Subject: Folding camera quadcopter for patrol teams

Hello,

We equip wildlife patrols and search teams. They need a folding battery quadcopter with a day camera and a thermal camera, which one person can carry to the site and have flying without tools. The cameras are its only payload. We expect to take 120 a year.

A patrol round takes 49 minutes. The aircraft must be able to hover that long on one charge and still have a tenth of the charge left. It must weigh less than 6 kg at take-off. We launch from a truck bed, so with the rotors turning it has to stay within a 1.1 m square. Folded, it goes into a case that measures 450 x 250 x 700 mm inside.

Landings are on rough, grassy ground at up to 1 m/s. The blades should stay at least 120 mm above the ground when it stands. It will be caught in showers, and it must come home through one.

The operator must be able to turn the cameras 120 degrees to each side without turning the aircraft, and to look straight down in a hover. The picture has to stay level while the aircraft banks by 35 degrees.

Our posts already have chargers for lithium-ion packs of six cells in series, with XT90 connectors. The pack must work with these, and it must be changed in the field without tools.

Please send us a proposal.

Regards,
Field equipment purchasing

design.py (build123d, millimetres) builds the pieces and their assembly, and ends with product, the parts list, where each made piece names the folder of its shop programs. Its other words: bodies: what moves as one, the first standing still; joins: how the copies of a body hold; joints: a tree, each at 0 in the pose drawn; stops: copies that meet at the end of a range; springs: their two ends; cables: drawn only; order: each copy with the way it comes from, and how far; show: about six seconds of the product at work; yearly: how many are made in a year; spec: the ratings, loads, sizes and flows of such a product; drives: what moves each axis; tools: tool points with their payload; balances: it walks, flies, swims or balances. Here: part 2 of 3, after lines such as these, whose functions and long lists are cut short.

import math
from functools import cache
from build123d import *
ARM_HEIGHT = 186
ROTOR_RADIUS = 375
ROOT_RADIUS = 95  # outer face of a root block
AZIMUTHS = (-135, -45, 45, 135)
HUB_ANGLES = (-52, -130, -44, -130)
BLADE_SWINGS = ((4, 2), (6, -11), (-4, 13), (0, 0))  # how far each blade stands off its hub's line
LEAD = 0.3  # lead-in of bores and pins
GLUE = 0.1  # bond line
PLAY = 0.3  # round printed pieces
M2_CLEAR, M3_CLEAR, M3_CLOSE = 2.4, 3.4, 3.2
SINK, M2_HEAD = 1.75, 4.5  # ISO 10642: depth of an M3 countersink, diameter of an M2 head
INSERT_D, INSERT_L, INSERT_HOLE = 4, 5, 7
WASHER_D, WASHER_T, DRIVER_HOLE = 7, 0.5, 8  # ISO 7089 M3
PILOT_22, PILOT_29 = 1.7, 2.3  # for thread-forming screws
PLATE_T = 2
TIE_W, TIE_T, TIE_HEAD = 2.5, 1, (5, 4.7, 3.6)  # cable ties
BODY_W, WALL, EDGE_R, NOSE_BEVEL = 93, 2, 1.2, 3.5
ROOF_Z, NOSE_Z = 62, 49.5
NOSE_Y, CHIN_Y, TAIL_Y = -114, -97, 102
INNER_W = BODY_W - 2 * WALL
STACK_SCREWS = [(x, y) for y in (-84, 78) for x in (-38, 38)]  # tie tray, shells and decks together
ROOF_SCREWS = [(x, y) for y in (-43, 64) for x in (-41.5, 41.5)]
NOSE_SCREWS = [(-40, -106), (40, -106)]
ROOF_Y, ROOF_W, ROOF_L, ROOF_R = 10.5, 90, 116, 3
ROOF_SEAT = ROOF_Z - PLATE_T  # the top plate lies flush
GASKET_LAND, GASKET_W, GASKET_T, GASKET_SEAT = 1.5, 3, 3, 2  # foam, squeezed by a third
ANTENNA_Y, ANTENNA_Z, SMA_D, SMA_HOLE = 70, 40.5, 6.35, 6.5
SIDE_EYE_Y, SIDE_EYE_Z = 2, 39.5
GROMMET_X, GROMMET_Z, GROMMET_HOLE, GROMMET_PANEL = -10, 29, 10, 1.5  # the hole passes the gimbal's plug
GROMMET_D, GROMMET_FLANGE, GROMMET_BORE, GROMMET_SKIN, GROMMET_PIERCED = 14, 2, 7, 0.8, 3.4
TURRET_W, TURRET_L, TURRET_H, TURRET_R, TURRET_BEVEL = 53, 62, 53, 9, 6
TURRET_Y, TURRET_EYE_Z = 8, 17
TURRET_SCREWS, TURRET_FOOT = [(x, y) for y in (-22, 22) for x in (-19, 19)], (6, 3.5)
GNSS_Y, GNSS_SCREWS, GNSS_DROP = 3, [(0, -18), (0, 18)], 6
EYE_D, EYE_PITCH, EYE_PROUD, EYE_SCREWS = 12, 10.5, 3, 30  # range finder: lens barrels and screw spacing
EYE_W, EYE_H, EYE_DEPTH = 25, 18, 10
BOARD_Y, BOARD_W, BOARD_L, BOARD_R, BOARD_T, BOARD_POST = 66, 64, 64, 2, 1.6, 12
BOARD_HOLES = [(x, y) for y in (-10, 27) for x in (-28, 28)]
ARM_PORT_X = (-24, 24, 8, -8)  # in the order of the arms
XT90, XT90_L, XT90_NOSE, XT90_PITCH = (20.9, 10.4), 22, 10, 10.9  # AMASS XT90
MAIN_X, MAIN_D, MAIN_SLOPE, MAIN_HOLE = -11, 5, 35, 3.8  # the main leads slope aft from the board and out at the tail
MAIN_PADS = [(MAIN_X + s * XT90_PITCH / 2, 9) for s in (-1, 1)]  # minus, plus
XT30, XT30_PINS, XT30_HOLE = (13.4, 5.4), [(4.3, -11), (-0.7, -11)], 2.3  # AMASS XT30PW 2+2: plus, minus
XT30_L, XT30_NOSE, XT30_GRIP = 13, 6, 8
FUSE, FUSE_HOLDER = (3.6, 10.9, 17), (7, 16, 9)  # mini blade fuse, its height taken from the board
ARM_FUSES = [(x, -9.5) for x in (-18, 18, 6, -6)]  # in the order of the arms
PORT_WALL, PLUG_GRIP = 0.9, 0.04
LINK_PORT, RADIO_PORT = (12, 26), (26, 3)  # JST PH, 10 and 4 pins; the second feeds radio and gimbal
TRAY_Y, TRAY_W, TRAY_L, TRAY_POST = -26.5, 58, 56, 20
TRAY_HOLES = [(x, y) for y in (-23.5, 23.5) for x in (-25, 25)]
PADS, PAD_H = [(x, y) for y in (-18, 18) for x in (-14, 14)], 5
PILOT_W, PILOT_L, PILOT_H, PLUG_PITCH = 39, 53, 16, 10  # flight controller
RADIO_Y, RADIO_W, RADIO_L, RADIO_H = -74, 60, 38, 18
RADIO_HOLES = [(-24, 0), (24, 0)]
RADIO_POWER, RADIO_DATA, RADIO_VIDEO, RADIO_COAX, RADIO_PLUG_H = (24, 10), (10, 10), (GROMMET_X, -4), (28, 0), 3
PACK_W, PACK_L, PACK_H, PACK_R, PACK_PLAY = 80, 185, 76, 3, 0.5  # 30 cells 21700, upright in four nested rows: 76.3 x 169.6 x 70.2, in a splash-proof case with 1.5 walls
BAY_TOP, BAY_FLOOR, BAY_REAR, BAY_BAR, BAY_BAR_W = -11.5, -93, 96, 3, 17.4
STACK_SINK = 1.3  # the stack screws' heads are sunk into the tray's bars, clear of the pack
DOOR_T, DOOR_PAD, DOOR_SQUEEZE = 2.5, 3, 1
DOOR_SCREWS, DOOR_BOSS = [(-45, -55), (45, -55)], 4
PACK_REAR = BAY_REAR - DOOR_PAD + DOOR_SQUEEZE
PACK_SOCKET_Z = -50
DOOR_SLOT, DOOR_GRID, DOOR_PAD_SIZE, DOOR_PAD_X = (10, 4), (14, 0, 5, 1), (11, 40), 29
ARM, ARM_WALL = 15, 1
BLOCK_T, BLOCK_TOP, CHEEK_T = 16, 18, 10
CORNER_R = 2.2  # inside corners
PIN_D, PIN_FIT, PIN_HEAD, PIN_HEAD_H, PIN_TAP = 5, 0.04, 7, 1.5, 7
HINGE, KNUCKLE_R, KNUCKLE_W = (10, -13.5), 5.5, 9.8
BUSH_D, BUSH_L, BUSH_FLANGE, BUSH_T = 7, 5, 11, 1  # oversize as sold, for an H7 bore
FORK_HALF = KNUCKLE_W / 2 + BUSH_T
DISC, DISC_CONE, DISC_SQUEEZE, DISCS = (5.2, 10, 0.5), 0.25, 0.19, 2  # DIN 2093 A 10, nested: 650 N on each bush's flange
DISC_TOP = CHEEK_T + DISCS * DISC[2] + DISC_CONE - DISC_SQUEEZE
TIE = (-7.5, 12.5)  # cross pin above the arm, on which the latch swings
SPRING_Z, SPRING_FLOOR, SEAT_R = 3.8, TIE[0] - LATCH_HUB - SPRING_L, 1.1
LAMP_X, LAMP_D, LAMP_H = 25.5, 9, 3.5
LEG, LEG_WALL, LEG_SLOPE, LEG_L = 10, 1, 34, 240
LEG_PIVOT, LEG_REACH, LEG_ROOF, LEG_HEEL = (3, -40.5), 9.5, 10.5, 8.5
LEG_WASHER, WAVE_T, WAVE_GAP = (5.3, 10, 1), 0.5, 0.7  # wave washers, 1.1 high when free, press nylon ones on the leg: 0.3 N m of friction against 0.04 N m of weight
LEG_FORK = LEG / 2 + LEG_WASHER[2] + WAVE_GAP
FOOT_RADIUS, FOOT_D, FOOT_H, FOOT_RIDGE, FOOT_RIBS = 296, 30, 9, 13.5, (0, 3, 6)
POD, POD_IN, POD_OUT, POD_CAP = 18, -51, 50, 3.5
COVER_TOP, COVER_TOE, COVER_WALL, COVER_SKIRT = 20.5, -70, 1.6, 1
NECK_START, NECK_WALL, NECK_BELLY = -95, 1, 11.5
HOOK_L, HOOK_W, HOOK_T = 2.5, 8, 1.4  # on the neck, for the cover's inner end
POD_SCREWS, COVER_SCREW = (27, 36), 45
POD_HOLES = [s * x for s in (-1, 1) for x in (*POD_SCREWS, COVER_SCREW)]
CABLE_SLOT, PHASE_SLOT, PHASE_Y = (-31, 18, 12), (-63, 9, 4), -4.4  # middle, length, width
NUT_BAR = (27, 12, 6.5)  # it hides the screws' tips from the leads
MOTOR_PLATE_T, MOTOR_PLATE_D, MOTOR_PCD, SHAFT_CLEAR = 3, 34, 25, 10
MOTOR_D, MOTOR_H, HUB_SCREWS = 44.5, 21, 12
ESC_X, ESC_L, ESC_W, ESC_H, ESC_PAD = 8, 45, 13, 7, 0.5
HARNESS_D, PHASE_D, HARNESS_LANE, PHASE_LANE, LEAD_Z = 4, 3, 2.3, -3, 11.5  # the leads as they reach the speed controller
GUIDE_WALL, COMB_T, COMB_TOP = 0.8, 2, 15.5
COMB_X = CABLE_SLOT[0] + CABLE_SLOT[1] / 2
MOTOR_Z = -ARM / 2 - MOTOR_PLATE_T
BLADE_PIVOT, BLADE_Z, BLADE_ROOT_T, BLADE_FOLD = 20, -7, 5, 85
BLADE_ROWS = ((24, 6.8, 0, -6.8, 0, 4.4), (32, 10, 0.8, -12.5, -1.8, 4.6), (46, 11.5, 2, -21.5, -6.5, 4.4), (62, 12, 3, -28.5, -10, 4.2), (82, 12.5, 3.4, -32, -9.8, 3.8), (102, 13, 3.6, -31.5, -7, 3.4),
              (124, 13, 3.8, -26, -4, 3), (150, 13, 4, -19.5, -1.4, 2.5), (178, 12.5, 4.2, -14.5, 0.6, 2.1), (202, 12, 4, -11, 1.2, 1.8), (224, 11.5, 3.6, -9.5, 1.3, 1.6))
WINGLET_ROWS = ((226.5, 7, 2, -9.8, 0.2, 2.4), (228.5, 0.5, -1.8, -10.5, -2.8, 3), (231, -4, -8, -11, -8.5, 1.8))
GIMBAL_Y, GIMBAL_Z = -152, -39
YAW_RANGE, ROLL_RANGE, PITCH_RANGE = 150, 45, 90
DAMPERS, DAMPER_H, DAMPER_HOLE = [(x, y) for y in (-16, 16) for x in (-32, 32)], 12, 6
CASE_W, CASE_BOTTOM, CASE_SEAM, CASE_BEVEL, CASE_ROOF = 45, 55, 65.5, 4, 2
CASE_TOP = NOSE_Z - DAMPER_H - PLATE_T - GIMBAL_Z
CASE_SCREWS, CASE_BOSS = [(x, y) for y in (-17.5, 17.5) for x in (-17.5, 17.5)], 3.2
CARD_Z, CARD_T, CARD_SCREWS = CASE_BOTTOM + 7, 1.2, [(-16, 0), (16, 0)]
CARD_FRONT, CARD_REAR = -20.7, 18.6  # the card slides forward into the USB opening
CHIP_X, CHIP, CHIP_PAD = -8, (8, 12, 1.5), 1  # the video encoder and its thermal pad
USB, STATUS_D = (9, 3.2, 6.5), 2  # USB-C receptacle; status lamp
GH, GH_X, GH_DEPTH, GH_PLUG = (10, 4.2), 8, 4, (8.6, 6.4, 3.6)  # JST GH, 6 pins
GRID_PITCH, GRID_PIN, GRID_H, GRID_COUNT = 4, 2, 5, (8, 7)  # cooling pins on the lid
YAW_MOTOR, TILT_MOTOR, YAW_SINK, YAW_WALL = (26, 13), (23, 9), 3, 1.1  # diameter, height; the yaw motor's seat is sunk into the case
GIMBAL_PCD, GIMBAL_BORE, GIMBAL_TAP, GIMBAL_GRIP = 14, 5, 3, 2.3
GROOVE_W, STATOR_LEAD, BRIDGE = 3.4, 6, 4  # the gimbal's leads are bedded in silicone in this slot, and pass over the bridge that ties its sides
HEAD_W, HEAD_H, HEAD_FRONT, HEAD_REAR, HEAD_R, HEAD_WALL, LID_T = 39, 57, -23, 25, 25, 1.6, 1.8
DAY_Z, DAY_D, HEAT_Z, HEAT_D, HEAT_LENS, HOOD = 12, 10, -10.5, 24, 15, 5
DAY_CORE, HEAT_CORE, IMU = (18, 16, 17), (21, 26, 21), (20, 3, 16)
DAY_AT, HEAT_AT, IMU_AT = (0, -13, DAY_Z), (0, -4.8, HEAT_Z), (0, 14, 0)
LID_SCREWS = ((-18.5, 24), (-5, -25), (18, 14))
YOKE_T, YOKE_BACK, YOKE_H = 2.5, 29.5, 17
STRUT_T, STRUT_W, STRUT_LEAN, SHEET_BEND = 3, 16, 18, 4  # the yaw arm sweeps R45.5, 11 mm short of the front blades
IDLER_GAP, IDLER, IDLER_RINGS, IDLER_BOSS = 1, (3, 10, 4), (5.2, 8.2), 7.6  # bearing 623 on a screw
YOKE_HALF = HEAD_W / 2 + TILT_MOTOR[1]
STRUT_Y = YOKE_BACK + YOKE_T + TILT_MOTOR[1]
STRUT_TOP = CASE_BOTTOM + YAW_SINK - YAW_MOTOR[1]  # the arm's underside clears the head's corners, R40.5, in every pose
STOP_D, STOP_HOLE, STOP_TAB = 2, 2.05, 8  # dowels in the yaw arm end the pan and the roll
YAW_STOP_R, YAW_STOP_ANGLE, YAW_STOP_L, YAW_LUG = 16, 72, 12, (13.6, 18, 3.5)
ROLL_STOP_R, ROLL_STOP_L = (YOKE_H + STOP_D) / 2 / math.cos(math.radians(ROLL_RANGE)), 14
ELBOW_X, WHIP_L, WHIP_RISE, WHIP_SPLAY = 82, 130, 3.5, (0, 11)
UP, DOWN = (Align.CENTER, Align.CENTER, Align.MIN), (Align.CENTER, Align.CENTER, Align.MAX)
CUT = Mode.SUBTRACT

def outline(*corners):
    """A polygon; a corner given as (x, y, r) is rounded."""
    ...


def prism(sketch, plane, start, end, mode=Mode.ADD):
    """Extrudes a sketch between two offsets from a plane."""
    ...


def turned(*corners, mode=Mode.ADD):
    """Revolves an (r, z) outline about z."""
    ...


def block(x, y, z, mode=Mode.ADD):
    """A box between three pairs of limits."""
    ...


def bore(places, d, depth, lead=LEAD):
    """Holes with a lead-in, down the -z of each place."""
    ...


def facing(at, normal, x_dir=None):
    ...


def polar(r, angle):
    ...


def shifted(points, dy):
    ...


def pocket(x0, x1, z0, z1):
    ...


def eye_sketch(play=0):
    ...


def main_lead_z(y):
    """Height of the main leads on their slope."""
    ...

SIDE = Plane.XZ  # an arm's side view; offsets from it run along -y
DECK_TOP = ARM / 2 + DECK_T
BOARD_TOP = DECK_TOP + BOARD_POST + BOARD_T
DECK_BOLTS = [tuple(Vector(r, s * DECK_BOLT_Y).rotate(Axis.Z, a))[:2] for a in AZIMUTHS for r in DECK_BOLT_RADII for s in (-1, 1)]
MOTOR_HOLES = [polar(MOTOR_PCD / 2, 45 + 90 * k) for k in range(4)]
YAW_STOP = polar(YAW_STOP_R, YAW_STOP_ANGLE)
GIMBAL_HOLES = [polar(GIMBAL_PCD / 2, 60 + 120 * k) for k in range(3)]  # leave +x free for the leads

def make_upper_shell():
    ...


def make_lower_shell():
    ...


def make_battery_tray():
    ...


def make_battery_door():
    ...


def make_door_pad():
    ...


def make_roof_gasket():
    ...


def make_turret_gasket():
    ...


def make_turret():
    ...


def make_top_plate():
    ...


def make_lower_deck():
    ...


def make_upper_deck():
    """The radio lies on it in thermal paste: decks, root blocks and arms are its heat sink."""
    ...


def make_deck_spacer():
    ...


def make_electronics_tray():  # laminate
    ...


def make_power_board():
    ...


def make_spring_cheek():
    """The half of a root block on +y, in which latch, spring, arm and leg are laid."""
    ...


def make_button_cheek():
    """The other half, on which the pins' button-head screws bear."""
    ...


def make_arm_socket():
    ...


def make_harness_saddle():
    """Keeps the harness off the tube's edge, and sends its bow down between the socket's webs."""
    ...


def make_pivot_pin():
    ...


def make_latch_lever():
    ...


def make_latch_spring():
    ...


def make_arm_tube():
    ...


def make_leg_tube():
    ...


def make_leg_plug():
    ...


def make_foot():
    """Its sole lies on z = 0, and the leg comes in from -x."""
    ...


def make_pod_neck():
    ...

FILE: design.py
def make_pod_cover():
    half, seat, end = POD / 2, ARM / 2, POD_OUT + POD_CAP
    neck, skirt, room = seat + NECK_WALL + PLAY, seat - COVER_SKIRT, seat + 1.5 * GLUE
    with BuildPart() as cover:
        prism(outline((COVER_TOE, neck), (POD_IN + PLAY, neck), (POD_IN + PLAY, skirt), (POD_OUT + PLAY, skirt), (POD_OUT + PLAY, -seat), (end, -seat), (end, COVER_TOP), (POD_IN, COVER_TOP), (COVER_TOE, neck + 1.2)),
              SIDE, -half, half)
        chamfer([e for e in cover.edges() if e.center().Z > neck + 2 and abs(e.center().Y) > 1 or e.center().X > end - 0.1], 0.7)
        prism(outline((COVER_TOE + 3, 0), (POD_OUT + PLAY, 0), (POD_OUT + PLAY, COVER_TOP - COVER_WALL), (POD_IN + 0.5, COVER_TOP - COVER_WALL), (COVER_TOE + 3, neck)), SIDE, -room, room, CUT)
        # At the inner end, where the leads run, a bar slides under the neck's hook and a rib stands on the tube; the outer end takes the screw
        block((POD_IN - HOOK_L + PLAY, POD_IN + 1), (-room, room), (neck, neck + HOOK_T))
        for x in ((-COVER_SCREW - COVER_WALL, -COVER_SCREW), (COVER_SCREW - 4, POD_OUT + PLAY)):
            block(x, (-room, room), (seat, COVER_TOP - COVER_WALL))
        bore([facing((COVER_SCREW, 0, seat), (0, 0, -1))], INSERT_D, INSERT_HOLE + 1.5)
    return cover.part


def make_lead_guide():
    """Lines the tube's slot; a tie behind its comb keeps any pull off the harness's solder joints."""
    (middle, length, width), top = CABLE_SLOT, ARM / 2
    with BuildPart() as guide:
        block((middle - length / 2 - 0.6, COMB_X + COMB_T), (PLAY - top, top - PLAY), (top, top + GUIDE_WALL))
        for inset, height, mode in ((GLUE, 0, Mode.ADD), (GLUE + GUIDE_WALL, GUIDE_WALL, CUT)):
            with BuildSketch(Plane.XY.offset(top + height)), Locations((middle, 0)):
                RectangleRounded(length - 2 * inset, width - 2 * inset, CORNER_R - inset)
            extrude(amount=-height - ARM_WALL - PLAY, mode=mode)
        block((COMB_X, COMB_X + COMB_T), (PLAY - top, top - PLAY), (top, COMB_TOP))
        with BuildSketch(Plane.YZ.offset(COMB_X)):
            for lane, d in ((HARNESS_LANE, HARNESS_D), (PHASE_LANE, PHASE_D)):
                with Locations((lane, COMB_TOP)):
                    SlotCenterToCenter(2 * (COMB_TOP - LEAD_Z), d + 0.4, rotation=90)
        extrude(amount=COMB_T, mode=CUT)
    return guide.part


def nut_bar(last_hole):
    length, width, height = NUT_BAR
    with BuildPart() as bar:
        block((POD_OUT - length, POD_OUT), (-width / 2, width / 2), (0, height))
        bore([facing((x, 0, 0), (0, 0, -1)) for x in POD_SCREWS], 3, height)
        bore([facing((COVER_SCREW, 0, 0), (0, 0, -1))], last_hole, height)
    return bar.part


def make_nut_bar():  # the cover's screw passes through it
    return nut_bar(M3_CLEAR)


def make_inner_nut_bar():  # tapped three times
    return nut_bar(3)


def make_motor_plate():
    with BuildPart() as plate:
        with BuildSketch() as sketch:
            RectangleRounded(2 * POD_OUT, ARM, 2)
            Circle(MOTOR_PLATE_D / 2)
            fillet([v for v in sketch.vertices() if abs(v.X) < MOTOR_PLATE_D / 2 and abs(v.Y) > 1], 5)
            Circle(SHAFT_CLEAR / 2, mode=CUT)  # clears the shaft's circlip
            with Locations(*[(x, 0) for x in POD_HOLES]):
                Circle(M3_CLEAR / 2, mode=CUT)
        extrude(amount=MOTOR_PLATE_T)
        bore([(x, y, MOTOR_PLATE_T) for x, y in MOTOR_HOLES], M3_CLEAR, MOTOR_PLATE_T, SINK)
    return plate.part


# ======== Gimbal
def sink_d(thickness):
    """The mouth of a countersink that brings an M2 head to its grip."""
    return M2_HEAD + 2 * (thickness - GIMBAL_GRIP)


def motor_seat(face, thickness, stator=False):
    """Countersunk screw holes and the lead's bore for a gimbal motor, whose face lies on this place and whose body is above it."""
    bore([face * Pos(x, y, -thickness) * Rot(180, 0, 0) for x, y in GIMBAL_HOLES], M2_CLEAR, thickness, (sink_d(thickness) - M2_CLEAR) / 2)
    bore([face], GIMBAL_BORE, thickness, 0)
    if stator:
        bore([face * Pos(STATOR_LEAD, 0)], GROOVE_W, thickness, 0)


# Each motor's stator and rotor face, with z toward the motor and x the way the leads run
YAW_FACES = (facing((0, 0, CASE_BOTTOM + YAW_SINK), (0, 0, -1), (0, 1, 0)), facing((0, 0, STRUT_TOP), (0, 0, 1), (0, 1, 0)))
ROLL_FACES = (facing((0, STRUT_Y, 0), (0, -1, 0), (0, 0, 1)), facing((0, YOKE_BACK + YOKE_T, 0), (0, 1, 0), (1, 0, 0)))
PITCH_FACES = (facing((YOKE_HALF, 0, 0), (-1, 0, 0), (0, 1, 0)), facing((HEAD_W / 2, 0, 0), (1, 0, 0), (0, 1, 0)))
IDLER_FACE = facing((-YOKE_HALF, 0, 0), (1, 0, 0), (0, 1, 0))
BRIDGE_FACE = facing((0, STRUT_Y + STRUT_T - STRUT_LEAN / 2, STRUT_TOP - STRUT_LEAN / 2), (0, 1, 1), (1, 0, 0))
HOOD_FACE = facing((0, HEAD_FRONT, HEAT_Z), (0, -1, 0))
USB_Z, STATUS_Z, GH_Z = CARD_Z - USB[1] / 2, CARD_Z + CARD_T + STATUS_D / 2, CARD_Z - GH[1] / 2


def case_plan(inset=0):
    with BuildSketch() as plan:
        Rectangle(CASE_W - 2 * inset, CASE_W - 2 * inset)
        chamfer(plan.vertices(), CASE_BEVEL - 0.6 * inset)
    return plan.sketch


def make_gimbal_case():
    floor, seat, (lug_in, lug_out, lug_h) = CASE_BOTTOM + HEAD_WALL, YAW_MOTOR[0] / 2 + PLAY / 2, YAW_LUG
    with BuildPart() as case:
        prism(case_plan(), Plane.XY, CASE_BOTTOM, CASE_SEAM)
        chamfer(case.edges().group_by(Axis.Z)[0], 0.8)
        prism(case_plan(HEAD_WALL), Plane.XY, floor, CASE_SEAM, CUT)
        with Locations(*[(x, y, floor) for x, y in CASE_SCREWS]):
            Cylinder(CASE_BOSS, CASE_SEAM - floor, align=UP)
        bore([(x, y, CASE_SEAM) for x, y in CASE_SCREWS], PILOT_22, 7)
        with Locations(*[(x, y, floor) for x, y in CARD_SCREWS]):
            Cylinder(2.6, CARD_Z - floor, align=UP)
        with Locations((0, 0, CASE_BOTTOM)):
            Cylinder(seat + YAW_WALL, YAW_SINK + GIMBAL_GRIP, align=UP)
        bore([facing((0, 0, CASE_BOTTOM), (0, 0, -1))], 2 * seat, YAW_SINK)
        bore([(x, y, CARD_Z) for x, y in CARD_SCREWS], PILOT_22, 6)
        motor_seat(YAW_FACES[0], GIMBAL_GRIP, stator=True)
        # the lug that the yaw arm's dowel meets from either side
        spare = 180 - YAW_RANGE
        apex = STOP_D / 2 / math.sin(math.radians(spare))
        wedge = outline((apex, 0), *[(apex + x, y) for x, y in (polar(CASE_W / 2, -spare), polar(CASE_W / 2, spare))])
        with BuildSketch(Plane.XY.offset(CASE_BOTTOM)):
            Circle(lug_out)
            Circle(lug_in, mode=CUT)
            add(Rot(0, 0, YAW_STOP_ANGLE + 180) * wedge, mode=Mode.INTERSECT)
        extrude(amount=-lug_h)
        with BuildSketch(Plane.XZ.offset(CASE_W / 2)):
            with Locations((0, USB_Z)):
                SlotOverall(USB[0] + 2 * PLAY, USB[1] + 2 * PLAY)
            with Locations((0, CASE_SEAM)):
                SlotCenterToCenter(2 * (CASE_SEAM - STATUS_Z), STATUS_D + PLAY, rotation=90)
        extrude(amount=-HEAD_WALL, mode=CUT)
        with BuildSketch(Plane.XZ.offset(-CASE_W / 2)), Locations((GH_X, GH_Z)):  # for the gimbal's plug
            Rectangle(GH_PLUG[0] + 2 * PLAY, GH_PLUG[2] + 2 * PLAY)
        extrude(amount=HEAD_WALL, mode=CUT)
    return case.part


def lid_pockets():
    """Four pockets in the lid's underside leave its screw bosses, and a pedestal over the video encoder."""
    wall, boss = CASE_W / 2 - HEAD_WALL, CASE_SCREWS[-1][0] - CASE_BOSS
    return [pocket(-wall, CHIP_X - CHIP[0] / 2, -boss, boss), pocket(CHIP_X + CHIP[0] / 2, wall, -boss, boss), pocket(-boss, boss, -wall, -CHIP[1] / 2), pocket(-boss, boss, CHIP[1] / 2, wall)]


def make_gimbal_lid():
    """Closes the case against rain, and is the controller's heat sink."""
    with BuildPart() as lid:
        prism(case_plan(), Plane.XY, CASE_SEAM, CASE_TOP)
        for sketch in lid_pockets():
            prism(sketch, Plane.XY, CASE_SEAM, CASE_TOP - CASE_ROOF, CUT)
        bore([(x, y, CASE_TOP) for x, y in CASE_SCREWS], M2_CLEAR, CASE_TOP - CASE_SEAM, 0)
        with Locations((0, 0, CASE_TOP)), GridLocations(GRID_PITCH, GRID_PITCH, *GRID_COUNT):
            Box(GRID_PIN, GRID_PIN, GRID_H, align=UP)
    return lid.part


def strut_line(depth):
    """The yaw arm from the side, so far under its outer face."""
    top, back, lean = STRUT_TOP - depth, STRUT_Y + STRUT_T - depth, STRUT_LEAN - depth * (1 - math.tan(math.pi / 8))
    return [(0, top), (back - lean, top), (back, top - lean), (back, 0)]


def make_yaw_arm():
    outer, inner = strut_line(0), strut_line(STRUT_T)
    band = outline(outer[0], *[(*p, SHEET_BEND + STRUT_T) for p in outer[1:3]], outer[3], inner[3], *[(*p, SHEET_BEND) for p in inner[2:0:-1]], inner[0])
    with BuildPart() as arm:
        prism(band, Plane.YZ, -STRUT_W / 2, STRUT_W / 2)
        with BuildSketch(Plane(ROLL_FACES[0])), Locations((-ROLL_STOP_R / 2, 0)):
            SlotCenterToCenter(ROLL_STOP_R, STOP_TAB)
        extrude(amount=-STRUT_T)
        for face, motor in ((YAW_FACES[1], YAW_MOTOR), (ROLL_FACES[0], TILT_MOTOR)):
            with Locations(face):
                Cylinder(motor[0] / 2, STRUT_T, align=DOWN)
            motor_seat(face, STRUT_T)
        prism(band, Plane.YZ, -GROOVE_W / 2, GROOVE_W / 2, CUT)
        with Locations(BRIDGE_FACE):
            Box(GROOVE_W, BRIDGE, STRUT_T, align=DOWN)
        bore([(*YAW_STOP, STRUT_TOP), ROLL_FACES[0] * Pos(-ROLL_STOP_R, 0)], STOP_HOLE, STRUT_T, 0)
    return arm.part


def yoke_band(both=True):
    """The yoke from above."""
    x, y = YOKE_HALF, YOKE_BACK
    right = [(x, y, SHEET_BEND), (x, 0), (x + YOKE_T, 0), (x + YOKE_T, y + YOKE_T, SHEET_BEND + YOKE_T)]
    return outline(*right, *([(-c[0], *c[1:]) for c in reversed(right)] if both else [(0, y + YOKE_T), (0, y)]))


def make_roll_yoke():
    with BuildPart() as yoke:
        prism(yoke_band(), Plane.XY, -YOKE_H / 2, YOKE_H / 2)
        with Locations(ROLL_FACES[1], PITCH_FACES[0], IDLER_FACE):
            Cylinder(TILT_MOTOR[0] / 2, YOKE_T, align=DOWN)
        for face in (ROLL_FACES[1], PITCH_FACES[0]):
            motor_seat(face, YOKE_T)
        prism(yoke_band(both=False), Plane.XY, -GROOVE_W / 2, GROOVE_W / 2, CUT)
        bore([IDLER_FACE], IDLER_BOSS, YOKE_T, 0)
        bore([IDLER_FACE * Pos(x, y) for x, y in GIMBAL_HOLES], M2_CLEAR, YOKE_T, 0)
    return yoke.part


def make_idler_hub():
    """z = 0 lies on the yoke."""
    height = TILT_MOTOR[1] - IDLER_GAP
    with BuildPart() as hub:
        Cylinder(TILT_MOTOR[0] / 2, height, align=UP)
        chamfer(hub.edges().group_by(Axis.Z)[-1], 0.6)
        bore([(0, 0, height)], IDLER[1] + PLAY, IDLER[2])  # the glue line lets the idler find the motor's axis
        Hole((IDLER_RINGS[1] + PLAY) / 2)
        bore([facing((x, y, 0), (0, 0, -1)) for x, y in GIMBAL_HOLES], PILOT_22, 5)
    return hub.part


def head_outline(inset=0):
    front, rear, top = HEAD_FRONT + inset, HEAD_REAR - inset, HEAD_H / 2 - inset
    return outline((front, -top, 2 - inset), (rear, -top, HEAD_R - inset), (rear, top, HEAD_R - inset), (front, top, 2 - inset))


def make_camera_body():
    half, rim = HEAD_W / 2, LID_T - HEAD_W / 2
    with BuildPart() as body:
        prism(head_outline(), Plane.YZ, rim, half)
        chamfer(body.edges().group_by(Axis.X)[-1], 0.8)
        prism(head_outline(HEAD_WALL), Plane.YZ, rim, half - GIMBAL_GRIP, CUT)
        posts = [facing((rim, y, z), (-1, 0, 0)) for y, z in LID_SCREWS]
        with Locations(*posts):
            Cylinder(3.2, half - rim - 1, align=DOWN)
        bore(posts, PILOT_22, 7)
        motor_seat(PITCH_FACES[1], GIMBAL_GRIP)
        with Locations(HOOD_FACE):  # seat of the thermal lens's hood
            Cylinder(HEAT_D / 2 + HEAD_WALL, HOOD, align=DOWN)
        bore([HOOD_FACE], HEAT_D, HOOD - 1)
        bore([HOOD_FACE], HEAT_LENS + 2, HOOD, 0)
        bore([facing((0, HEAD_FRONT, DAY_Z), (0, -1, 0))], DAY_D - 1.6, HEAD_WALL, 0.8)
    return body.part


def make_lens_hood():
    r, back = HEAT_D / 2 - 1.5 * GLUE, 1 - HOOD
    with BuildPart() as hood:
        turned((HEAT_LENS / 2, back), (r - LEAD, back), (r, back + LEAD), (r, 0), (r - 1.4, 0), (r - 1.4, -0.8), (HEAT_LENS / 2, back + 1))
    return hood.part


def make_camera_lid():
    half, rim = HEAD_W / 2, LID_T - HEAD_W / 2
    with BuildPart() as lid:
        prism(head_outline(), Plane.YZ, -half, rim)
        chamfer(lid.edges().group_by(Axis.X)[0], 0.8)
        # pedestals for the two cameras and the inertial sensor
        for (_, y, z), (w, l, h) in ((DAY_AT, DAY_CORE), (HEAT_AT, HEAT_CORE), (IMU_AT, IMU)):
            block((rim, -w / 2), (y - max(l / 2 - 4, 1.5), y + max(l / 2 - 4, 1.5)), (z - h / 2 + 2, z + h / 2 - 2))
        boss = facing((-half - IDLER_GAP, 0, 0), (-1, 0, 0))
        with Locations(boss):
            Cylinder(IDLER_BOSS / 2, half + IDLER_GAP - HEAT_CORE[0] / 2, align=DOWN)
        bore([boss], INSERT_D, INSERT_HOLE, 0)
        bore([facing((-half, y, z), (-1, 0, 0)) for y, z in LID_SCREWS], M2_CLEAR, LID_T, 0)
    return lid.part


# ======== Bought units
def make_motor_base():
    """z = 0 is the mounting face; the propeller's seat is at MOTOR_H."""
    r = MOTOR_D / 2
    with BuildPart() as base:
        turned((3.7, 0), (15.5, 0), (r, 3.8), (r, 5), (r - 1.5, 5), (15, 3.5), (6.5, 3.5), (6.5, 16), (4.5, 16), (4.5, 12), (3.7, 12), (3.7, 6), (4.5, 6), (4.5, 2), (3.7, 2))
        with BuildSketch(), PolarLocations(17.6, 12, 15):
            SlotOverall(6.2, 3.4)
        extrude(amount=5, mode=CUT)
        bore([facing((x, y, 0), (0, 0, -1)) for x, y in MOTOR_HOLES], 3, 3.5, 0)
    return base.part


def make_motor_stator():
    with BuildPart() as stator:
        turned((6.5, 7), (11, 7), (12, 5.4), (18.5, 5.4), (19.5, 6.5), (19.5, 15.5), (18.5, 16.6), (12, 16.6), (11, 15), (6.5, 15))
        with PolarLocations(16.5, 18):
            Box(8, 1, 2 * MOTOR_H, mode=CUT)
    return stator.part


def make_motor_bearing():
    with BuildPart() as bearing:
        turned((2.02, 0), (4.5, 0), (4.5, 4), (2.02, 4))
    return bearing.part


def make_motor_ring():
    with BuildPart() as ring:
        turned((21.1, 5.6), (MOTOR_D / 2, 5.6), (MOTOR_D / 2, 16), (21.1, 16))
        with Locations((0, 0, 11)), PolarLocations(20.5, 24):
            Box(1.4, 4.2, 9)  # magnets
    return ring.part


def make_motor_bell():
    r = MOTOR_D / 2
    with BuildPart() as bell:
        turned((0, 0.6), (3.2, 0.6), (3.2, 1.6), (2, 1.6), (2, 16), (2.8, 16), (2.8, 16.6), (10, 16.6), (11, 18.6), (20.5, 17.2), (20.5, 16), (r, 16), (r, 17.8), (11, MOTOR_H), (2, MOTOR_H), (2, MOTOR_H + 2.5), (0, MOTOR_H + 2.5))
        with BuildSketch(Plane.XY.offset(16)), PolarLocations(15.8, 6):
            RectangleRounded(7.2, 11, 3)
        extrude(amount=5, mode=CUT)
        bore([(0, s * HUB_SCREWS / 2, MOTOR_H) for s in (-1, 1)], 3, 4, 0)
    return bell.part


def make_propeller_hub():
    """z = 0 lies on the motor's seat; the hub hangs below it."""
    top, bottom = BLADE_Z + BLADE_ROOT_T / 2 + 0.1, BLADE_Z - BLADE_ROOT_T / 2 - 0.1
    with BuildPart() as hub:
        with BuildSketch():
            SlotCenterToCenter(2 * BLADE_PIVOT, 11)
            Circle(10)
        extrude(amount=-3)
        with BuildSketch(Plane.XY.offset(bottom)):
            Rectangle(2 * BLADE_PIVOT, 5)
            with GridLocations(2 * BLADE_PIVOT, 0, 2, 1):
                Circle(5.5)
        extrude(amount=-1.6)
        with GridLocations(2 * BLADE_PIVOT, 0, 2, 1):
            Cylinder(5, -top, align=DOWN)
            Cylinder(1.5, -bottom, align=DOWN)
            with Locations((0, 0, bottom)):
                Cylinder(2.75, 4.6, align=DOWN)  # heads of the blade bolts
        bore([(0, 0, 0)], 4.1, 3)
        bore([(0, s * HUB_SCREWS / 2, 0) for s in (-1, 1)], M3_CLOSE, 3, 0)
    return hub.part


def airfoil(radius, lead_y, lead_z, trail_y, trail_z, thickness):
    lead, trail = Vector(radius - BLADE_PIVOT, lead_y, lead_z), Vector(radius - BLADE_PIVOT, trail_y, trail_z)
    camber = min(max(radius - BLADE_ROWS[0][0], 0) / 40, 1) * 0.04 * (lead - trail).length
    shape = ((1, 0.12), (0.75, 0.56), (0.5, 0.9), (0.28, 1), (0.1, 0.78), (0.02, 0.38))
    at = lambda f, t: lead + (trail - lead) * f + Vector(0, 0, 4 * camber * f * (1 - f) + t * thickness / 2)
    points = [at(f, t) for f, t in shape] + [lead] + [at(f, -t) for f, t in reversed(shape)]
    return Face(Wire([Edge.make_spline(points, parameters=list(range(len(points)))), Edge.make_line(points[-1], points[0])]))


@cache
def make_ccw_blade():
    with BuildPart() as blade:
        loft([airfoil(*row) for row in BLADE_ROWS])
        loft([airfoil(*row) for row in (BLADE_ROWS[-1], *WINGLET_ROWS)], ruled=True)
        Cylinder(8, BLADE_ROOT_T)
        Hole(1.55)
    return blade.part


def make_cw_blade():
    with BuildPart() as blade:
        add(make_ccw_blade())
        mirror(about=Plane.XZ, mode=Mode.REPLACE)
    return blade.part


def make_speed_controller():
    with BuildPart() as esc:
        Box(ESC_L, ESC_W, 2, align=UP)  # heat spreader
        Box(ESC_L - 1, ESC_W - 0.6, ESC_H, align=UP)
        with Locations((6, 0, ESC_H)):
            Box(ESC_L - 20, ESC_W, 2, align=DOWN, mode=CUT)
    return esc.part


def make_lamp():
    """z = 0 is its adhesive back."""
    with BuildPart() as lamp:
        with BuildSketch():
            RectangleRounded(LAMP_D, ARM - 2 * ARM_WALL, 2)
        extrude(amount=1.2)
        turned((0, 1.2), (LAMP_D / 2 - 0.5, 1.2), (LAMP_D / 2 - 0.5, LAMP_H, 2), (0, LAMP_H))
    return lamp.part


def make_thermal_pad():
    with BuildPart() as pad:
        Box(ESC_L, ESC_W, ESC_PAD, align=UP)
    return pad.part


def make_gimbal_stator(d, h):
    with BuildPart() as stator:
        turned((4, 0), (d / 2 - 0.4, 0), (d / 2, 0.4), (d / 2, GIMBAL_TAP), (d / 2 - 2, GIMBAL_TAP), (d / 2 - 2, h - GIMBAL_TAP - 0.3), (3.55, h - GIMBAL_TAP - 0.3), (3.55, 1), (4, 1))
        bore([facing((x, y, 0), (0, 0, -1)) for x, y in GIMBAL_HOLES], 2, GIMBAL_TAP + 0.4, 0)
    return stator.part


def make_gimbal_rotor(d, h):
    """z = 0 is its own mounting face; its hollow shaft runs up into the stator."""
    skirt = h - GIMBAL_TAP - 0.3
    with BuildPart() as rotor:
        turned((GIMBAL_BORE / 2, 0), (d / 2 - 0.4, 0), (d / 2, 0.4), (d / 2, skirt), (d / 2 - 1.7, skirt), (d / 2 - 1.7, GIMBAL_TAP), (3.5, GIMBAL_TAP), (3.5, h - 0.9), (3.9, h - 0.9), (3.9, h - 0.3), (GIMBAL_BORE / 2, h - 0.3))
        bore([facing((x, y, 0), (0, 0, -1)) for x, y in GIMBAL_HOLES], 2, GIMBAL_TAP, 0)
    return rotor.part


def make_gimbal_controller():
    """About the gimbal's axes."""
    top, front = CARD_Z + CARD_T, Plane.XZ.offset(CASE_W / 2)
    with BuildPart() as card:
        block((-14, 14), (CARD_FRONT, CARD_REAR), (CARD_Z, top))
        block((-19.5, 19.5), (-11.5, 11.5), (CARD_Z, top))
        bore([(x, y, top) for x, y in CARD_SCREWS], M2_CLEAR, CARD_T, 0)
        bore([(0, 0, top)], GIMBAL_BORE, CARD_T, 0)
        for wall, mode in ((0, Mode.ADD), (0.3, CUT)):  # USB-C, its mouth flush with the case
            with BuildSketch(front), Locations((0, USB_Z)):
                SlotOverall(USB[0] - 2 * wall, USB[1] - 2 * wall)
            extrude(amount=wall - USB[2], mode=mode)
        block((-1.5, 1.5), (CARD_FRONT, CARD_FRONT + 3), (top, top + STATUS_D))  # status lamp
        with Locations(facing((0, CARD_FRONT, STATUS_Z), (0, -1, 0))):
            Cylinder(STATUS_D / 2 - 0.1, CASE_W / 2 + CARD_FRONT, align=UP)
        with Locations((CHIP_X, 0, top)):
            Box(*CHIP, align=UP)
        block((-3, 9), (9, 14), (top, top + 6))  # plug of the motors' and cameras' leads
        block((GH_X - GH[0] / 2, GH_X + GH[0] / 2), (CARD_REAR - GH_DEPTH, CARD_REAR), (CARD_Z - GH[1], CARD_Z))
        prism(key_outline(*GH), Plane.XZ.shift_origin((GH_X, 0, GH_Z)), -CARD_REAR, GH_DEPTH - 1 - CARD_REAR, CUT)
    return card.part

def make_gimbal_plug():
    """Its shoulder is at y = 0, and its nose points to -y."""
    with BuildPart() as plug:
        Box(*GH_PLUG, align=(Align.CENTER, Align.MIN, Align.CENTER))
        prism(key_outline(*GH, PLUG_GRIP), Plane.XZ, 0, GH_DEPTH - 1)
    return plug.part


def make_chip_pad():
    with BuildPart() as pad:
        Box(*CHIP[:2], CHIP_PAD, align=DOWN)
    return pad.part


def make_camera_core(size, lens):
    with BuildPart() as core:
        Box(*size)
        with Locations(facing((0, -size[1] / 2, 0), (0, -1, 0))):
            Cylinder(lens / 2 - 0.5, 0.6, align=DOWN, mode=CUT)
            Cone(lens / 2 - 1.5, lens / 5, 0.6, align=DOWN)
    return core.part


def make_camera_imu():
    with BuildPart() as imu:
        Box(*IMU)
    return imu.part


def make_damper():
    """z = 0 lies on the lower plate; its tail is pulled through the upper one."""
    neck, top = DAMPER_HOLE / 2, DAMPER_H + PLATE_T
    with BuildPart() as damper:
        turned((0, -PLATE_T - 1.5), (3.6, -PLATE_T - 1.5), (4.2, -PLATE_T), (neck, -PLATE_T), (neck, 0), (5, 0), (5, 1), (4, 1.6), (7.2, DAMPER_H / 2, 4), (4, DAMPER_H - 1.6), (5, DAMPER_H - 1),
               (5, DAMPER_H), (neck, DAMPER_H), (neck, top), (4, top), (1.4, top + 4), (1.2, top + 12.5), (0, top + 12.5))
    return damper.part


def make_range_finder():
    """z = 0 is the face behind the lens barrels."""
    with BuildPart() as finder:
        with BuildSketch():
            RectangleRounded(EYE_W, EYE_H, 3)
        extrude(amount=-EYE_DEPTH)
        with BuildSketch():
            SlotCenterToCenter(EYE_SCREWS, 5)
        extrude(amount=-3)
        extrude(eye_sketch(), amount=EYE_PROUD + 0.3)
        bore([(s * EYE_PITCH / 2, 0, EYE_PROUD + 0.3) for s in (-1, 1)], 7, 1.6, 1)
        bore([(s * EYE_SCREWS / 2, 0, 0) for s in (-1, 1)], 2, 3, 0)
    return finder.part


def make_gnss_receiver():
    """z = 0 lies on its bosses; the patch antenna rises between them."""
    with BuildPart() as gnss:
        with BuildSketch():
            RectangleRounded(30, 42, 3)
            with Locations(*GNSS_SCREWS):
                Circle(M2_CLEAR / 2, mode=CUT)
        extrude(amount=-1.6)
        Box(25, 25, 4.5, align=UP)
        Box(22, 20, 6, align=DOWN)
    return gnss.part


def make_flight_controller():
    with BuildPart() as pilot:
        Box(PILOT_W, PILOT_L, PILOT_H, align=UP)
        fillet(pilot.edges().filter_by(Axis.Z), 3)
        chamfer(pilot.edges().group_by(Axis.Z)[-1], 1)
        with Locations((0, 0, PILOT_H / 2)):  # JST GH plugs
            with GridLocations(PLUG_PITCH, PILOT_L, 3, 2):
                Box(8, 2, 4)
            with GridLocations(PILOT_W, PLUG_PITCH, 2, 3):
                Box(2, 8, 4)
    return pilot.part


def make_controller_pad():
    with BuildPart() as pad:
        Cylinder(4.5, PAD_H, align=UP)
    return pad.part


def make_radio():
    with BuildPart() as radio:
        Box(RADIO_W, RADIO_L, RADIO_H, align=UP)
        fillet(radio.edges().filter_by(Axis.Z), 3)
        with Locations((0, 0, RADIO_H)), GridLocations(6, 0, 7, 1):
            Box(3, RADIO_L, 3, align=DOWN, mode=CUT)  # fins
        with Locations(RADIO_POWER, RADIO_DATA, RADIO_VIDEO):  # JST GH plugs
            Box(8, 4, RADIO_H + RADIO_PLUG_H, align=UP)
        with GridLocations(2 * RADIO_COAX[0], 0, 2, 1):  # MMCX plugs
            Cylinder(1.8, RADIO_H + RADIO_PLUG_H, align=UP)
        bore([facing((x, y, 0), (0, 0, -1)) for x, y in RADIO_HOLES], 3, 7, 0)
    return radio.part


def make_battery():
    with BuildPart() as pack:
        Box(PACK_W, PACK_L, PACK_H, align=(Align.CENTER, Align.MAX, Align.MIN))
        fillet(pack.edges(), PACK_R)
        prism(key_outline(*XT90, PLUG_GRIP), Plane.XZ.shift_origin((MAIN_X, 0, PACK_SOCKET_Z - BAY_FLOOR)), -XT90_NOSE, 0)  # its socket
    return pack.part


def make_main_plug():
    """Its mouth is at y = 0 and faces -y."""
    with BuildPart() as plug:
        Box(XT90[0], XT90_L, XT90[1], align=(Align.CENTER, Align.MIN, Align.CENTER))
        chamfer(plug.edges().filter_by(Axis.Y), 0.6)
        prism(key_outline(*XT90), Plane.XZ, -XT90_NOSE, 0, CUT)
    return plug.part


def make_arm_port():
    """A right-angle socket on the board; its mouth is at y = 0 and faces +y."""
    width, height = XT30
    with BuildPart() as socket:
        block((-width / 2, width / 2), (-XT30_L, 0), (0, height))
        prism(key_outline(*XT30), Plane.XZ.shift_origin((0, 0, height / 2)), 0, XT30_NOSE, CUT)
        with Locations(*XT30_PINS):
            Cylinder((XT30_HOLE - PLAY) / 2, BOARD_T + 1, align=DOWN)
    return socket.part


def make_arm_plug():
    width, height = XT30
    with BuildPart() as plug:
        block((-width / 2, width / 2), (0, XT30_GRIP), (0, height))
        chamfer(plug.edges().filter_by(Axis.Y), 0.6)
        prism(key_outline(*XT30, PLUG_GRIP), Plane.XZ.shift_origin((0, 0, height / 2)), 0, XT30_NOSE)
    return plug.part


def make_arm_fuse():
    """A blade fuse in its board holder."""
    with BuildPart() as fuse:
        Box(*FUSE_HOLDER, align=UP)
        Box(*FUSE, align=UP)
    return fuse.part


def key_outline(width, height, grip=0):
    """The keyed nose of a connector of this size. On an XT30 or XT90 the bevelled end, at -x, is minus."""
    w, h = width - 2 * PORT_WALL + grip, height - 2 * PORT_WALL + grip
    return outline((w / 2, h / 2), (h / 3 - w / 2, h / 2), (-w / 2, h / 6), (-w / 2, -h / 6), (h / 3 - w / 2, -h / 2), (w / 2, -h / 2))


def make_signal_port(pins):
    """JST PH header with its plug."""
    with BuildPart() as port:
        Box(2 * pins + 1.9, 4.5, 6, align=UP)
        Box(2 * pins + 1.8, 3.4, 8, align=UP)
    return port.part


def make_sma_bulkhead():
    """z = 0 lies on the wall's inner face."""
    with BuildPart() as jack:
        with BuildSketch():
            RegularPolygon(4, 6, major_radius=False)
        extrude(amount=-2)
        Cylinder(2, 7, align=DOWN)
        Cylinder(SMA_D / 2, 10, align=UP)
    return jack.part


def make_sma_nut():
    with BuildPart() as nut:
        with BuildSketch():
            RegularPolygon(4, 6, major_radius=False)
            Circle(SMA_D / 2, mode=CUT)
        extrude(amount=1.8)
    return nut.part


def make_antenna_base():
    """About the elbow; it reaches along -x to the bulkhead."""
    mouth = BODY_W / 2 + 4 - ELBOW_X
    with BuildPart() as base:
        revolve(outline((mouth, SMA_D / 2), (mouth, 4.4), (mouth + 1, 5.4), (mouth + 10, 5.4), (mouth + 10, 4.6), (mouth + 11, 4.6), (mouth + 11, 5.2), (-7.5, 5.2), (-6.5, 4), (-6.5, 0), (mouth + 4, 0), (mouth + 4, SMA_D / 2)), Axis.X)
        block((-7, 0), (-3, 3), (-2, 2))
        Cylinder(3, 4)
        Hole(1.05)
    return base.part


def make_antenna_whip():
    with BuildPart() as whip:
        revolve(outline((0, -5.5), (5.5, -5.5, 4.5), (5.5, 26), (3.7, 32), (2.7, WHIP_L, 2), (0, WHIP_L)), Axis.Y)
        block((-6, 3), (-6, 3), (-2.1, 2.1), CUT)
        Cylinder(1, 5)
    return whip.part


def make_bush():
    with BuildPart() as bush:
        turned((PIN_D / 2, BUSH_T), (BUSH_FLANGE / 2, BUSH_T), (BUSH_FLANGE / 2, 0), (BUSH_D / 2, 0), (BUSH_D / 2, BUSH_T - BUSH_L + 0.5), (BUSH_D / 2 - 0.3, BUSH_T - BUSH_L), (PIN_D / 2, BUSH_T - BUSH_L))
    return bush.part


def make_disc_spring():
    """Unloaded; it stands on its outer edge."""
    inner, outer, t = DISC[0] / 2, DISC[1] / 2, DISC[2]
    with BuildPart() as disc:
        turned((outer, 0), (outer, t), (inner, t + DISC_CONE), (inner, DISC_CONE))
    return disc.part


def make_grommet():
    """Its skin is pierced for the gimbal's two leads."""
    rim, neck, room, hole, top, inside = GROMMET_D / 2, GROMMET_HOLE / 2, GROMMET_BORE / 2, GROMMET_PIERCED / 2, GROMMET_FLANGE, -GROMMET_PANEL - GROMMET_FLANGE
    with BuildPart() as grommet:
        turned((hole, top), (rim, top, 0.8), (rim, 0, 0.8), (neck, 0), (neck, -GROMMET_PANEL), (rim, -GROMMET_PANEL, 0.8), (rim, inside, 0.8), (room, inside), (room, top - GROMMET_SKIN), (hole, top - GROMMET_SKIN))
    return grommet.part


def make_dowel(length):
    with BuildPart() as dowel:
        Cylinder(STOP_D / 2, length, align=UP)
        chamfer(dowel.edges().filter_by(GeomType.CIRCLE), 0.2)
    return dowel.part


def make_ring(inside, outside, height):
    """Washers, spacers, inserts and bearing rings."""
    with BuildPart() as ring:
        Cylinder(outside / 2, abs(height), align=UP if height > 0 else DOWN)
        Hole(inside / 2)
    return ring.part


def make_idler_outer_ring():
    """With its balls and shields."""
    inner, land, outer, width = IDLER_RINGS[0] / 2 + 0.05, IDLER_RINGS[1] / 2, IDLER[1] / 2, IDLER[2]
    with BuildPart() as ring:
        turned((land, 0), (outer, 0), (outer, width), (land, width), (land, width - 0.3), (inner, width - 0.3), (inner, 0.3), (land, 0.3))
    return ring.part


def make_board_post():
    with BuildPart() as post:
        with BuildSketch():
            RegularPolygon(2.75, 6, major_radius=False, rotation=30)
            Circle(1.5, mode=CUT)
        extrude(amount=BOARD_POST)
    return post.part


def make_cable_tie(bundle):
    """Closed round a cable that runs along y; its head is at -x, -z."""
    r = bundle / 2
    with BuildPart() as tie:
        with Locations((-r - TIE_T / 2, 0, -r)):
            Box(*TIE_HEAD, align=DOWN)
            fillet(tie.edges().filter_by(Axis.Z), TIE_HEAD[0] / 5)
            Box(2 * TIE_T, TIE_W + 0.6, TIE_HEAD[2], align=DOWN, mode=CUT)
            Box(TIE_T, TIE_W, TIE_HEAD[2], align=DOWN)  # the tail, cut flush
        with BuildSketch(Plane.XZ):
            for size, mode in ((r + TIE_T, Mode.ADD), (r, CUT)):
                Circle(size, mode=mode)
                Rectangle(size, size, align=Align.MAX, mode=mode)
        extrude(amount=TIE_W / 2, both=True)
    return tie.part


def make_lock_nut():
    with BuildPart() as nut:
        with BuildSketch():
            RegularPolygon(2.75, 6, major_radius=False)
        extrude(amount=2.4)
        Cylinder(2.5, 4, align=UP)
        Hole(1.5)
    return nut.part


def make_thumb_screw():
    with BuildPart() as screw:
        turned((0, -8), (1.2, -8), (1.5, -7.7), (1.5, 0), (3, 0), (3, 5), (5.7, 5), (6, 5.3), (6, 7.2), (5.7, 7.5), (0, 7.5))
        with Locations((0, 0, 6.25)), PolarLocations(6, 34):
            Box(0.6, 0.6, 2.5, rotation=(0, 0, 45), mode=CUT)
    return screw.part


HEADS = {  # (r, z) up the head, and the key's size
    "ISO7380 M3": (((2.85, 0), (2.85, 0.3), (2.3, 1.1), (1.3, 1.65)), 2),
    "ISO7380-2 M3": (((3.45, 0), (3.45, 0.7), (2.6, 0.7), (2.1, 1.3), (1.3, 1.65)), 2),
    "ISO4762 M3": (((2.75, 0), (2.75, 2.7), (2.5, 3)), 2.5),
    "ISO10642 M3": (((3.36, 0),), 2),
    "ISO10642 M2": (((2.24, 0),), 1.3),
    "ISO7045 M2": (((2, 0), (2, 0.7), (1.2, 1.6)), 1.3),
    "TAPPING 2.2": (((2.1, 0), (2.1, 1), (1.4, 1.8)), 1.3),
    "TAPPING 2.9": (((2.75, 0), (2.75, 1.3), (1.8, 2.4)), 2),
}


@cache
def make_screw(name):
    kind, length = name.split("x")
    (head, key), r, length = HEADS[kind], float(kind.split()[1].lstrip("M")) / 2, float(length)
    point = (r / 5, 1.6 * r) if kind.startswith("TAPPING") else (0.77 * r, 0.24 * r)
    neck = (r, r - head[0][0]) if len(head) == 1 else (r, 0)
    with BuildPart() as screw:
        turned((0, -length), (point[0], -length), (r, point[1] - length), neck, *head, (0, head[-1][1]))
        with BuildSketch(Plane.XY.offset(head[-1][1])):
            RegularPolygon(key / 2, 6, major_radius=False)
        extrude(amount=-0.55 * key, mode=CUT)
    return screw.part


# ======== Places
CRAFT = Pos(0, 0, ARM_HEIGHT)
LIMBS = [CRAFT * Rot(0, 0, a) for a in AZIMUTHS]
ROOTS = [limb * Pos(ROOT_RADIUS, 0) for limb in LIMBS]
PODS = [limb * Pos(ROTOR_RADIUS, 0) for limb in LIMBS]
LEGS = [root * Pos(LEG_PIVOT[0], 0, LEG_PIVOT[1]) * Rot(0, LEG_SLOPE, 0) for root in ROOTS]
FLIP = Rot(180, 0, 0)
MOTORS = [pod * Pos(0, 0, MOTOR_Z) * FLIP for pod in PODS]
HUBS = [pod * Pos(0, 0, MOTOR_Z - MOTOR_H) * Rot(0, 0, turn - a) for pod, turn, a in zip(PODS, HUB_ANGLES, AZIMUTHS)]
BELLS = [hub * Pos(0, 0, MOTOR_H) * FLIP for hub in HUBS]
BLADES = [[hub * Rot(0, 0, 180 * k) * Pos(BLADE_PIVOT, 0, BLADE_Z) * Rot(0, 0, swing) for k, swing in enumerate(swings)] for hub, swings in zip(HUBS, BLADE_SWINGS)]
GIMBAL = CRAFT * Pos(0, GIMBAL_Y, GIMBAL_Z)
TURRET = CRAFT * Pos(0, TURRET_Y, ROOF_Z)
FRONT_EYE = TURRET * facing((0, EYE_PROUD - TURRET_L / 2, TURRET_EYE_Z), (0, -1, 0), (1, 0, 0))
SIDE_EYES = [CRAFT * facing((s * (BODY_W / 2 - EYE_PROUD), SIDE_EYE_Y, SIDE_EYE_Z), (s, 0, 0), (0, 1, 0)) for s in (-1, 1)]
GNSS = TURRET * Pos(0, GNSS_Y, TURRET_H - WALL - GNSS_DROP)
BOARD = CRAFT * Pos(0, BOARD_Y, BOARD_TOP)
ARM_PORTS = [BOARD * Pos(x, -BOARD_L / 2) * Rot(0, 0, 180) for x in ARM_PORT_X]
MAIN_TIE_Y = TAIL_Y - WALL - 5.5
MAIN_TIES = [CRAFT * Pos(x, MAIN_TIE_Y, main_lead_z(MAIN_TIE_Y)) * Rot(-MAIN_SLOPE, 0, 0) * Rot(0, 0, 90 + 90 * s) * Rot(0, 90, 0) for (x, _), s in zip(MAIN_PADS, (-1, 1))]
HARNESS_TIES = [pod * Pos(COMB_X + COMB_T + TIE_HEAD[1] / 2 + 0.1, HARNESS_LANE, LEAD_Z) * Rot(0, 0, 90) * Rot(0, 180, 0) for pod in PODS]
TRAY_TOP = DECK_TOP + TRAY_POST + PLATE_T
JACKS = [CRAFT * facing((s * INNER_W / 2, ANTENNA_Y, ANTENNA_Z), (s, 0, 0)) for s in (-1, 1)]
ELBOWS = [CRAFT * Pos(s * ELBOW_X, ANTENNA_Y, ANTENNA_Z) * Rot(WHIP_RISE, 0, 0) * Rot(0, 90 - 90 * s, 0) for s in (-1, 1)]


def across(point, y, way):
    """A place on a root block's cross axis through a point of its side view."""
    return facing((point[0], y, point[1]), (0, way, 0))


def upright(points, z, origin=CRAFT):
    return [origin * Pos(x, y, z) for x, y in points]


def hanging(points, z, origin=CRAFT):
    return [place * FLIP for place in upright(points, z, origin)]


# Screws into metal take medium thread locker; nyloc nuts and thread-forming screws lock themselves.
SCREWS = {
    "Pivot screw": "ISO7380 M3x6", "Hinge screw": "ISO7380 M3x6", "Deck bolt": "ISO7380 M3x25", "Motor screw": "ISO10642 M3x6", "Pod screw": "ISO4762 M3x10", "Cover screw": "ISO4762 M3x25",
    "Hub screw": "ISO4762 M3x6", "Post screw": "ISO7380 M3x8", "Board screw": "ISO7380 M3x6", "Plate screw": "ISO7380 M3x6", "Turret screw": "TAPPING 2.9x9.5",
    "Finder screw": "ISO7045 M2x6", "Small screw": "TAPPING 2.2x6.5", "Card screw": "TAPPING 2.2x6.5", "Case screw": "TAPPING 2.2x16", "Gimbal screw": "ISO10642 M2x5", "Idler screw": "ISO4762 M3x8",
}
STACK_SCREW_L = 30

if __name__ == "__main__":
    screw = {name: make_screw(size) for name, size in SCREWS.items()}
    spring_cheek, button_cheek, socket, pin, latch, spring = make_spring_cheek(), make_button_cheek(), make_arm_socket(), make_pivot_pin(), make_latch_lever(), make_latch_spring()
    arm_tube, neck, cover, outer_bar, inner_bar, motor_plate = make_arm_tube(), make_pod_neck(), make_pod_cover(), make_nut_bar(), make_inner_nut_bar(), make_motor_plate()
    disc, saddle, stack_screw = make_disc_spring(), make_harness_saddle(), make_screw(f"ISO7380-2 M3x{STACK_SCREW_L}")
    leg_tube, leg_plug, foot, bush, leg_washer = make_leg_tube(), make_leg_plug(), make_foot(), make_bush(), make_ring(*LEG_WASHER)
    washer, lead_guide, door_pad = make_ring(M3_CLOSE, WASHER_D, WASHER_T), make_lead_guide(), make_door_pad()
    wave_washer = make_ring(*LEG_WASHER[:2], WAVE_T)
    base, stator, bearing, ring, bell, hub = make_motor_base(), make_motor_stator(), make_motor_bearing(), make_motor_ring(), make_motor_bell(), make_propeller_hub()
    ccw_blade, cw_blade, esc, esc_pad, lamp = make_ccw_blade(), make_cw_blade(), make_speed_controller(), make_thermal_pad(), make_lamp()
    insert, lock_nut, thumb_screw, damper, finder, pad = make_ring(3, INSERT_D, -INSERT_L), make_lock_nut(), make_thumb_screw(), make_damper(), make_range_finder(), make_controller_pad()
    deck_spacer, board_post, tray_post = make_deck_spacer(), make_board_post(), make_ring(3, 6, TRAY_POST)
    arm_port, arm_plug, arm_fuse, main_tie, harness_tie = make_arm_port(), make_arm_plug(), make_arm_fuse(), make_cable_tie(MAIN_D), make_cable_tie(HARNESS_D)
    jack, jack_nut, antenna_base, whip = make_sma_bulkhead(), make_sma_nut(), make_antenna_base(), make_antenna_whip()
    tilt_stator, tilt_rotor = make_gimbal_stator(*TILT_MOTOR), make_gimbal_rotor(*TILT_MOTOR)
    board_holes, tray_holes = shifted(BOARD_HOLES, BOARD_Y), shifted(TRAY_HOLES, TRAY_Y)
    idler = GIMBAL * facing((-HEAD_W / 2 - IDLER_GAP, 0, 0), (-1, 0, 0))
    assembly = Compound(children=[
        CRAFT * Pos(0, 0, -DECK_TOP) * make_lower_deck(),  # Lower deck-1
        CRAFT * Pos(0, 0, ARM / 2) * make_upper_deck(),  # Upper deck-1
        *[place * deck_spacer for place in upright(STACK_SCREWS, 0)],  # Deck spacer
        *[place * screw["Deck bolt"] for place in hanging(DECK_BOLTS, -DECK_TOP)],  # Deck bolt
        *[place * lock_nut for place in upright(DECK_BOLTS, DECK_TOP)],  # Deck nut
        CRAFT * make_upper_shell(),  # Upper shell-1
        CRAFT * make_lower_shell(),  # Lower shell-1
        CRAFT * make_battery_tray(),  # Battery tray-1
        *[place * insert for place in hanging(STACK_SCREWS, DECK_TOP) + upright(ROOF_SCREWS, ROOF_SEAT) + upright(NOSE_SCREWS, NOSE_Z)],  # Shell insert
        *[place * stack_screw for place in hanging(STACK_SCREWS, BAY_TOP - BAY_BAR + STACK_SINK)],  # Stack screw
        CRAFT * Pos(0, PACK_REAR, BAY_FLOOR) * make_battery(),  # Battery-1
        CRAFT * Pos(0, BAY_REAR) * make_battery_door(),  # Battery door-1
        *[CRAFT * facing((s * DOOR_PAD_X, BAY_REAR, DOOR_SCREWS[0][1]), (0, -1, 0), (1, 0, 0)) * door_pad for s in (-1, 1)],  # Door pad
        *[CRAFT * across(p, BAY_REAR, 1) * insert for p in DOOR_SCREWS],  # Door insert
        *[CRAFT * across(p, BAY_REAR + DOOR_T, 1) * thumb_screw for p in DOOR_SCREWS],  # Thumb screw
        # roof and turret
        CRAFT * Pos(0, ROOF_Y, ROOF_SEAT - GASKET_SEAT) * make_roof_gasket(),  # Roof gasket-1
        CRAFT * Pos(0, ROOF_Y, ROOF_SEAT) * make_top_plate(),  # Top plate-1
        *[place * screw["Plate screw"] for place in upright(ROOF_SCREWS, ROOF_Z) + upright(NOSE_SCREWS, NOSE_Z + PLATE_T)],  # Plate screw
        TURRET * make_turret(),  # Turret-1
        TURRET * Pos(0, 0, GASKET_SEAT - GASKET_T) * make_turret_gasket(),  # Turret gasket-1
        *[place * screw["Turret screw"] for place in hanging(TURRET_SCREWS, -PLATE_T, TURRET)],  # Turret screw
        *[place * finder for place in (FRONT_EYE, *SIDE_EYES)],  # Range finder
        *[FRONT_EYE * Pos(s * EYE_SCREWS / 2, 0, EYE_PROUD) * screw["Finder screw"] for s in (-1, 1)],  # Finder screw
        GNSS * make_gnss_receiver(),  # GNSS receiver-1
        *[place * screw["Small screw"] for place in hanging(GNSS_SCREWS, -1.6, GNSS)],  # Small screw
        # electronics
        BOARD * Pos(0, 0, -BOARD_T) * make_power_board(),  # Power board-1
        *[place * board_post for place in upright(board_holes, DECK_TOP)],  # Board post
        *[place * tray_post for place in upright(tray_holes, DECK_TOP)],  # Tray post
        *[place * screw["Post screw"] for place in hanging(board_holes + tray_holes + shifted(RADIO_HOLES, RADIO_Y), ARM / 2)],  # Post screw
        *[place * screw["Board screw"] for place in upright(board_holes, BOARD_TOP) + upright(tray_holes, TRAY_TOP)],  # Board screw
        *[place * arm_port for place in ARM_PORTS],  # Arm port
        *[place * arm_plug for place in ARM_PORTS],  # Arm plug
        *[place * arm_fuse for place in upright(ARM_FUSES, 0, BOARD)],  # Arm fuse
        CRAFT * Pos(MAIN_X, PACK_REAR, PACK_SOCKET_Z) * make_main_plug(),  # Main plug-1
        *[place * main_tie for place in MAIN_TIES],  # Main tie
        BOARD * Pos(*LINK_PORT) * make_signal_port(10),  # Link port-1
        BOARD * Pos(*RADIO_PORT) * make_signal_port(4),  # Radio port-1
        CRAFT * Pos(0, TRAY_Y, TRAY_TOP - PLATE_T) * make_electronics_tray(),  # Electronics tray-1
        *[place * pad for place in upright(shifted(PADS, TRAY_Y), TRAY_TOP)],  # Controller pad
        CRAFT * Pos(0, TRAY_Y, TRAY_TOP + PAD_H) * make_flight_controller(),  # Flight controller-1
        CRAFT * Pos(0, RADIO_Y, DECK_TOP) * make_radio(),  # Radio-1
        *[place * jack for place in JACKS],  # SMA bulkhead
        *[place * Pos(0, 0, WALL) * jack_nut for place in JACKS],  # SMA nut
        *[place * antenna_base for place in ELBOWS],  # Antenna base
        *[place * Rot(0, 0, -splay) * whip for place, splay in zip(ELBOWS, WHIP_SPLAY)],  # Antenna whip
        # roots and legs
        *[root * spring_cheek for root in ROOTS],  # Spring cheek
        *[root * button_cheek for root in ROOTS],  # Button cheek
        *[root * across(p, CHEEK_T, 1) * pin for root in ROOTS for p in (TIE, LEG_PIVOT)],  # Pivot pin
        *[root * across(p, -CHEEK_T, -1) * washer for root in ROOTS for p in (TIE, LEG_PIVOT)],  # Pivot washer
        *[root * across(p, -CHEEK_T - WASHER_T, -1) * screw["Pivot screw"] for root in ROOTS for p in (TIE, LEG_PIVOT)],  # Pivot screw
        *[root * latch for root in ROOTS],  # Latch lever
        *[root * facing((SPRING_FLOOR, 0, SPRING_Z), (1, 0, 0)) * spring for root in ROOTS],  # Latch spring
        *[root * across(LEG_PIVOT, s * LEG / 2, s) * leg_washer for root in ROOTS for s in (1, -1)],  # Leg washer
        *[root * across(LEG_PIVOT, s * (LEG_FORK - (WAVE_GAP + WAVE_T) / 2), s) * wave_washer for root in ROOTS for s in (1, -1)],  # Wave washer
        *[leg * leg_tube for leg in LEGS],  # Leg tube
        *[leg * leg_plug for leg in LEGS],  # Leg plug
        *[limb * Pos(FOOT_RADIUS, 0, -ARM_HEIGHT) * foot for limb in LIMBS],  # Foot
        # arms and pods
        *[root * socket for root in ROOTS],  # Arm socket
        *[root * across(HINGE, s * FORK_HALF, -s) * bush for root in ROOTS for s in (1, -1)],  # Hinge bush
        *[root * across(HINGE, s * (CHEEK_T + k * DISC[2]), s) * disc for root in ROOTS for s in (1, -1) for k in range(DISCS)],  # Disc spring
        *[root * across(HINGE, s * DISC_TOP, s) * washer for root in ROOTS for s in (1, -1)],  # Hinge washer
        *[root * across(HINGE, s * (DISC_TOP + WASHER_T), s) * screw["Hinge screw"] for root in ROOTS for s in (1, -1)],  # Hinge screw
        *[root * saddle for root in ROOTS],  # Harness saddle
        *[root * arm_tube for root in ROOTS],  # Arm tube
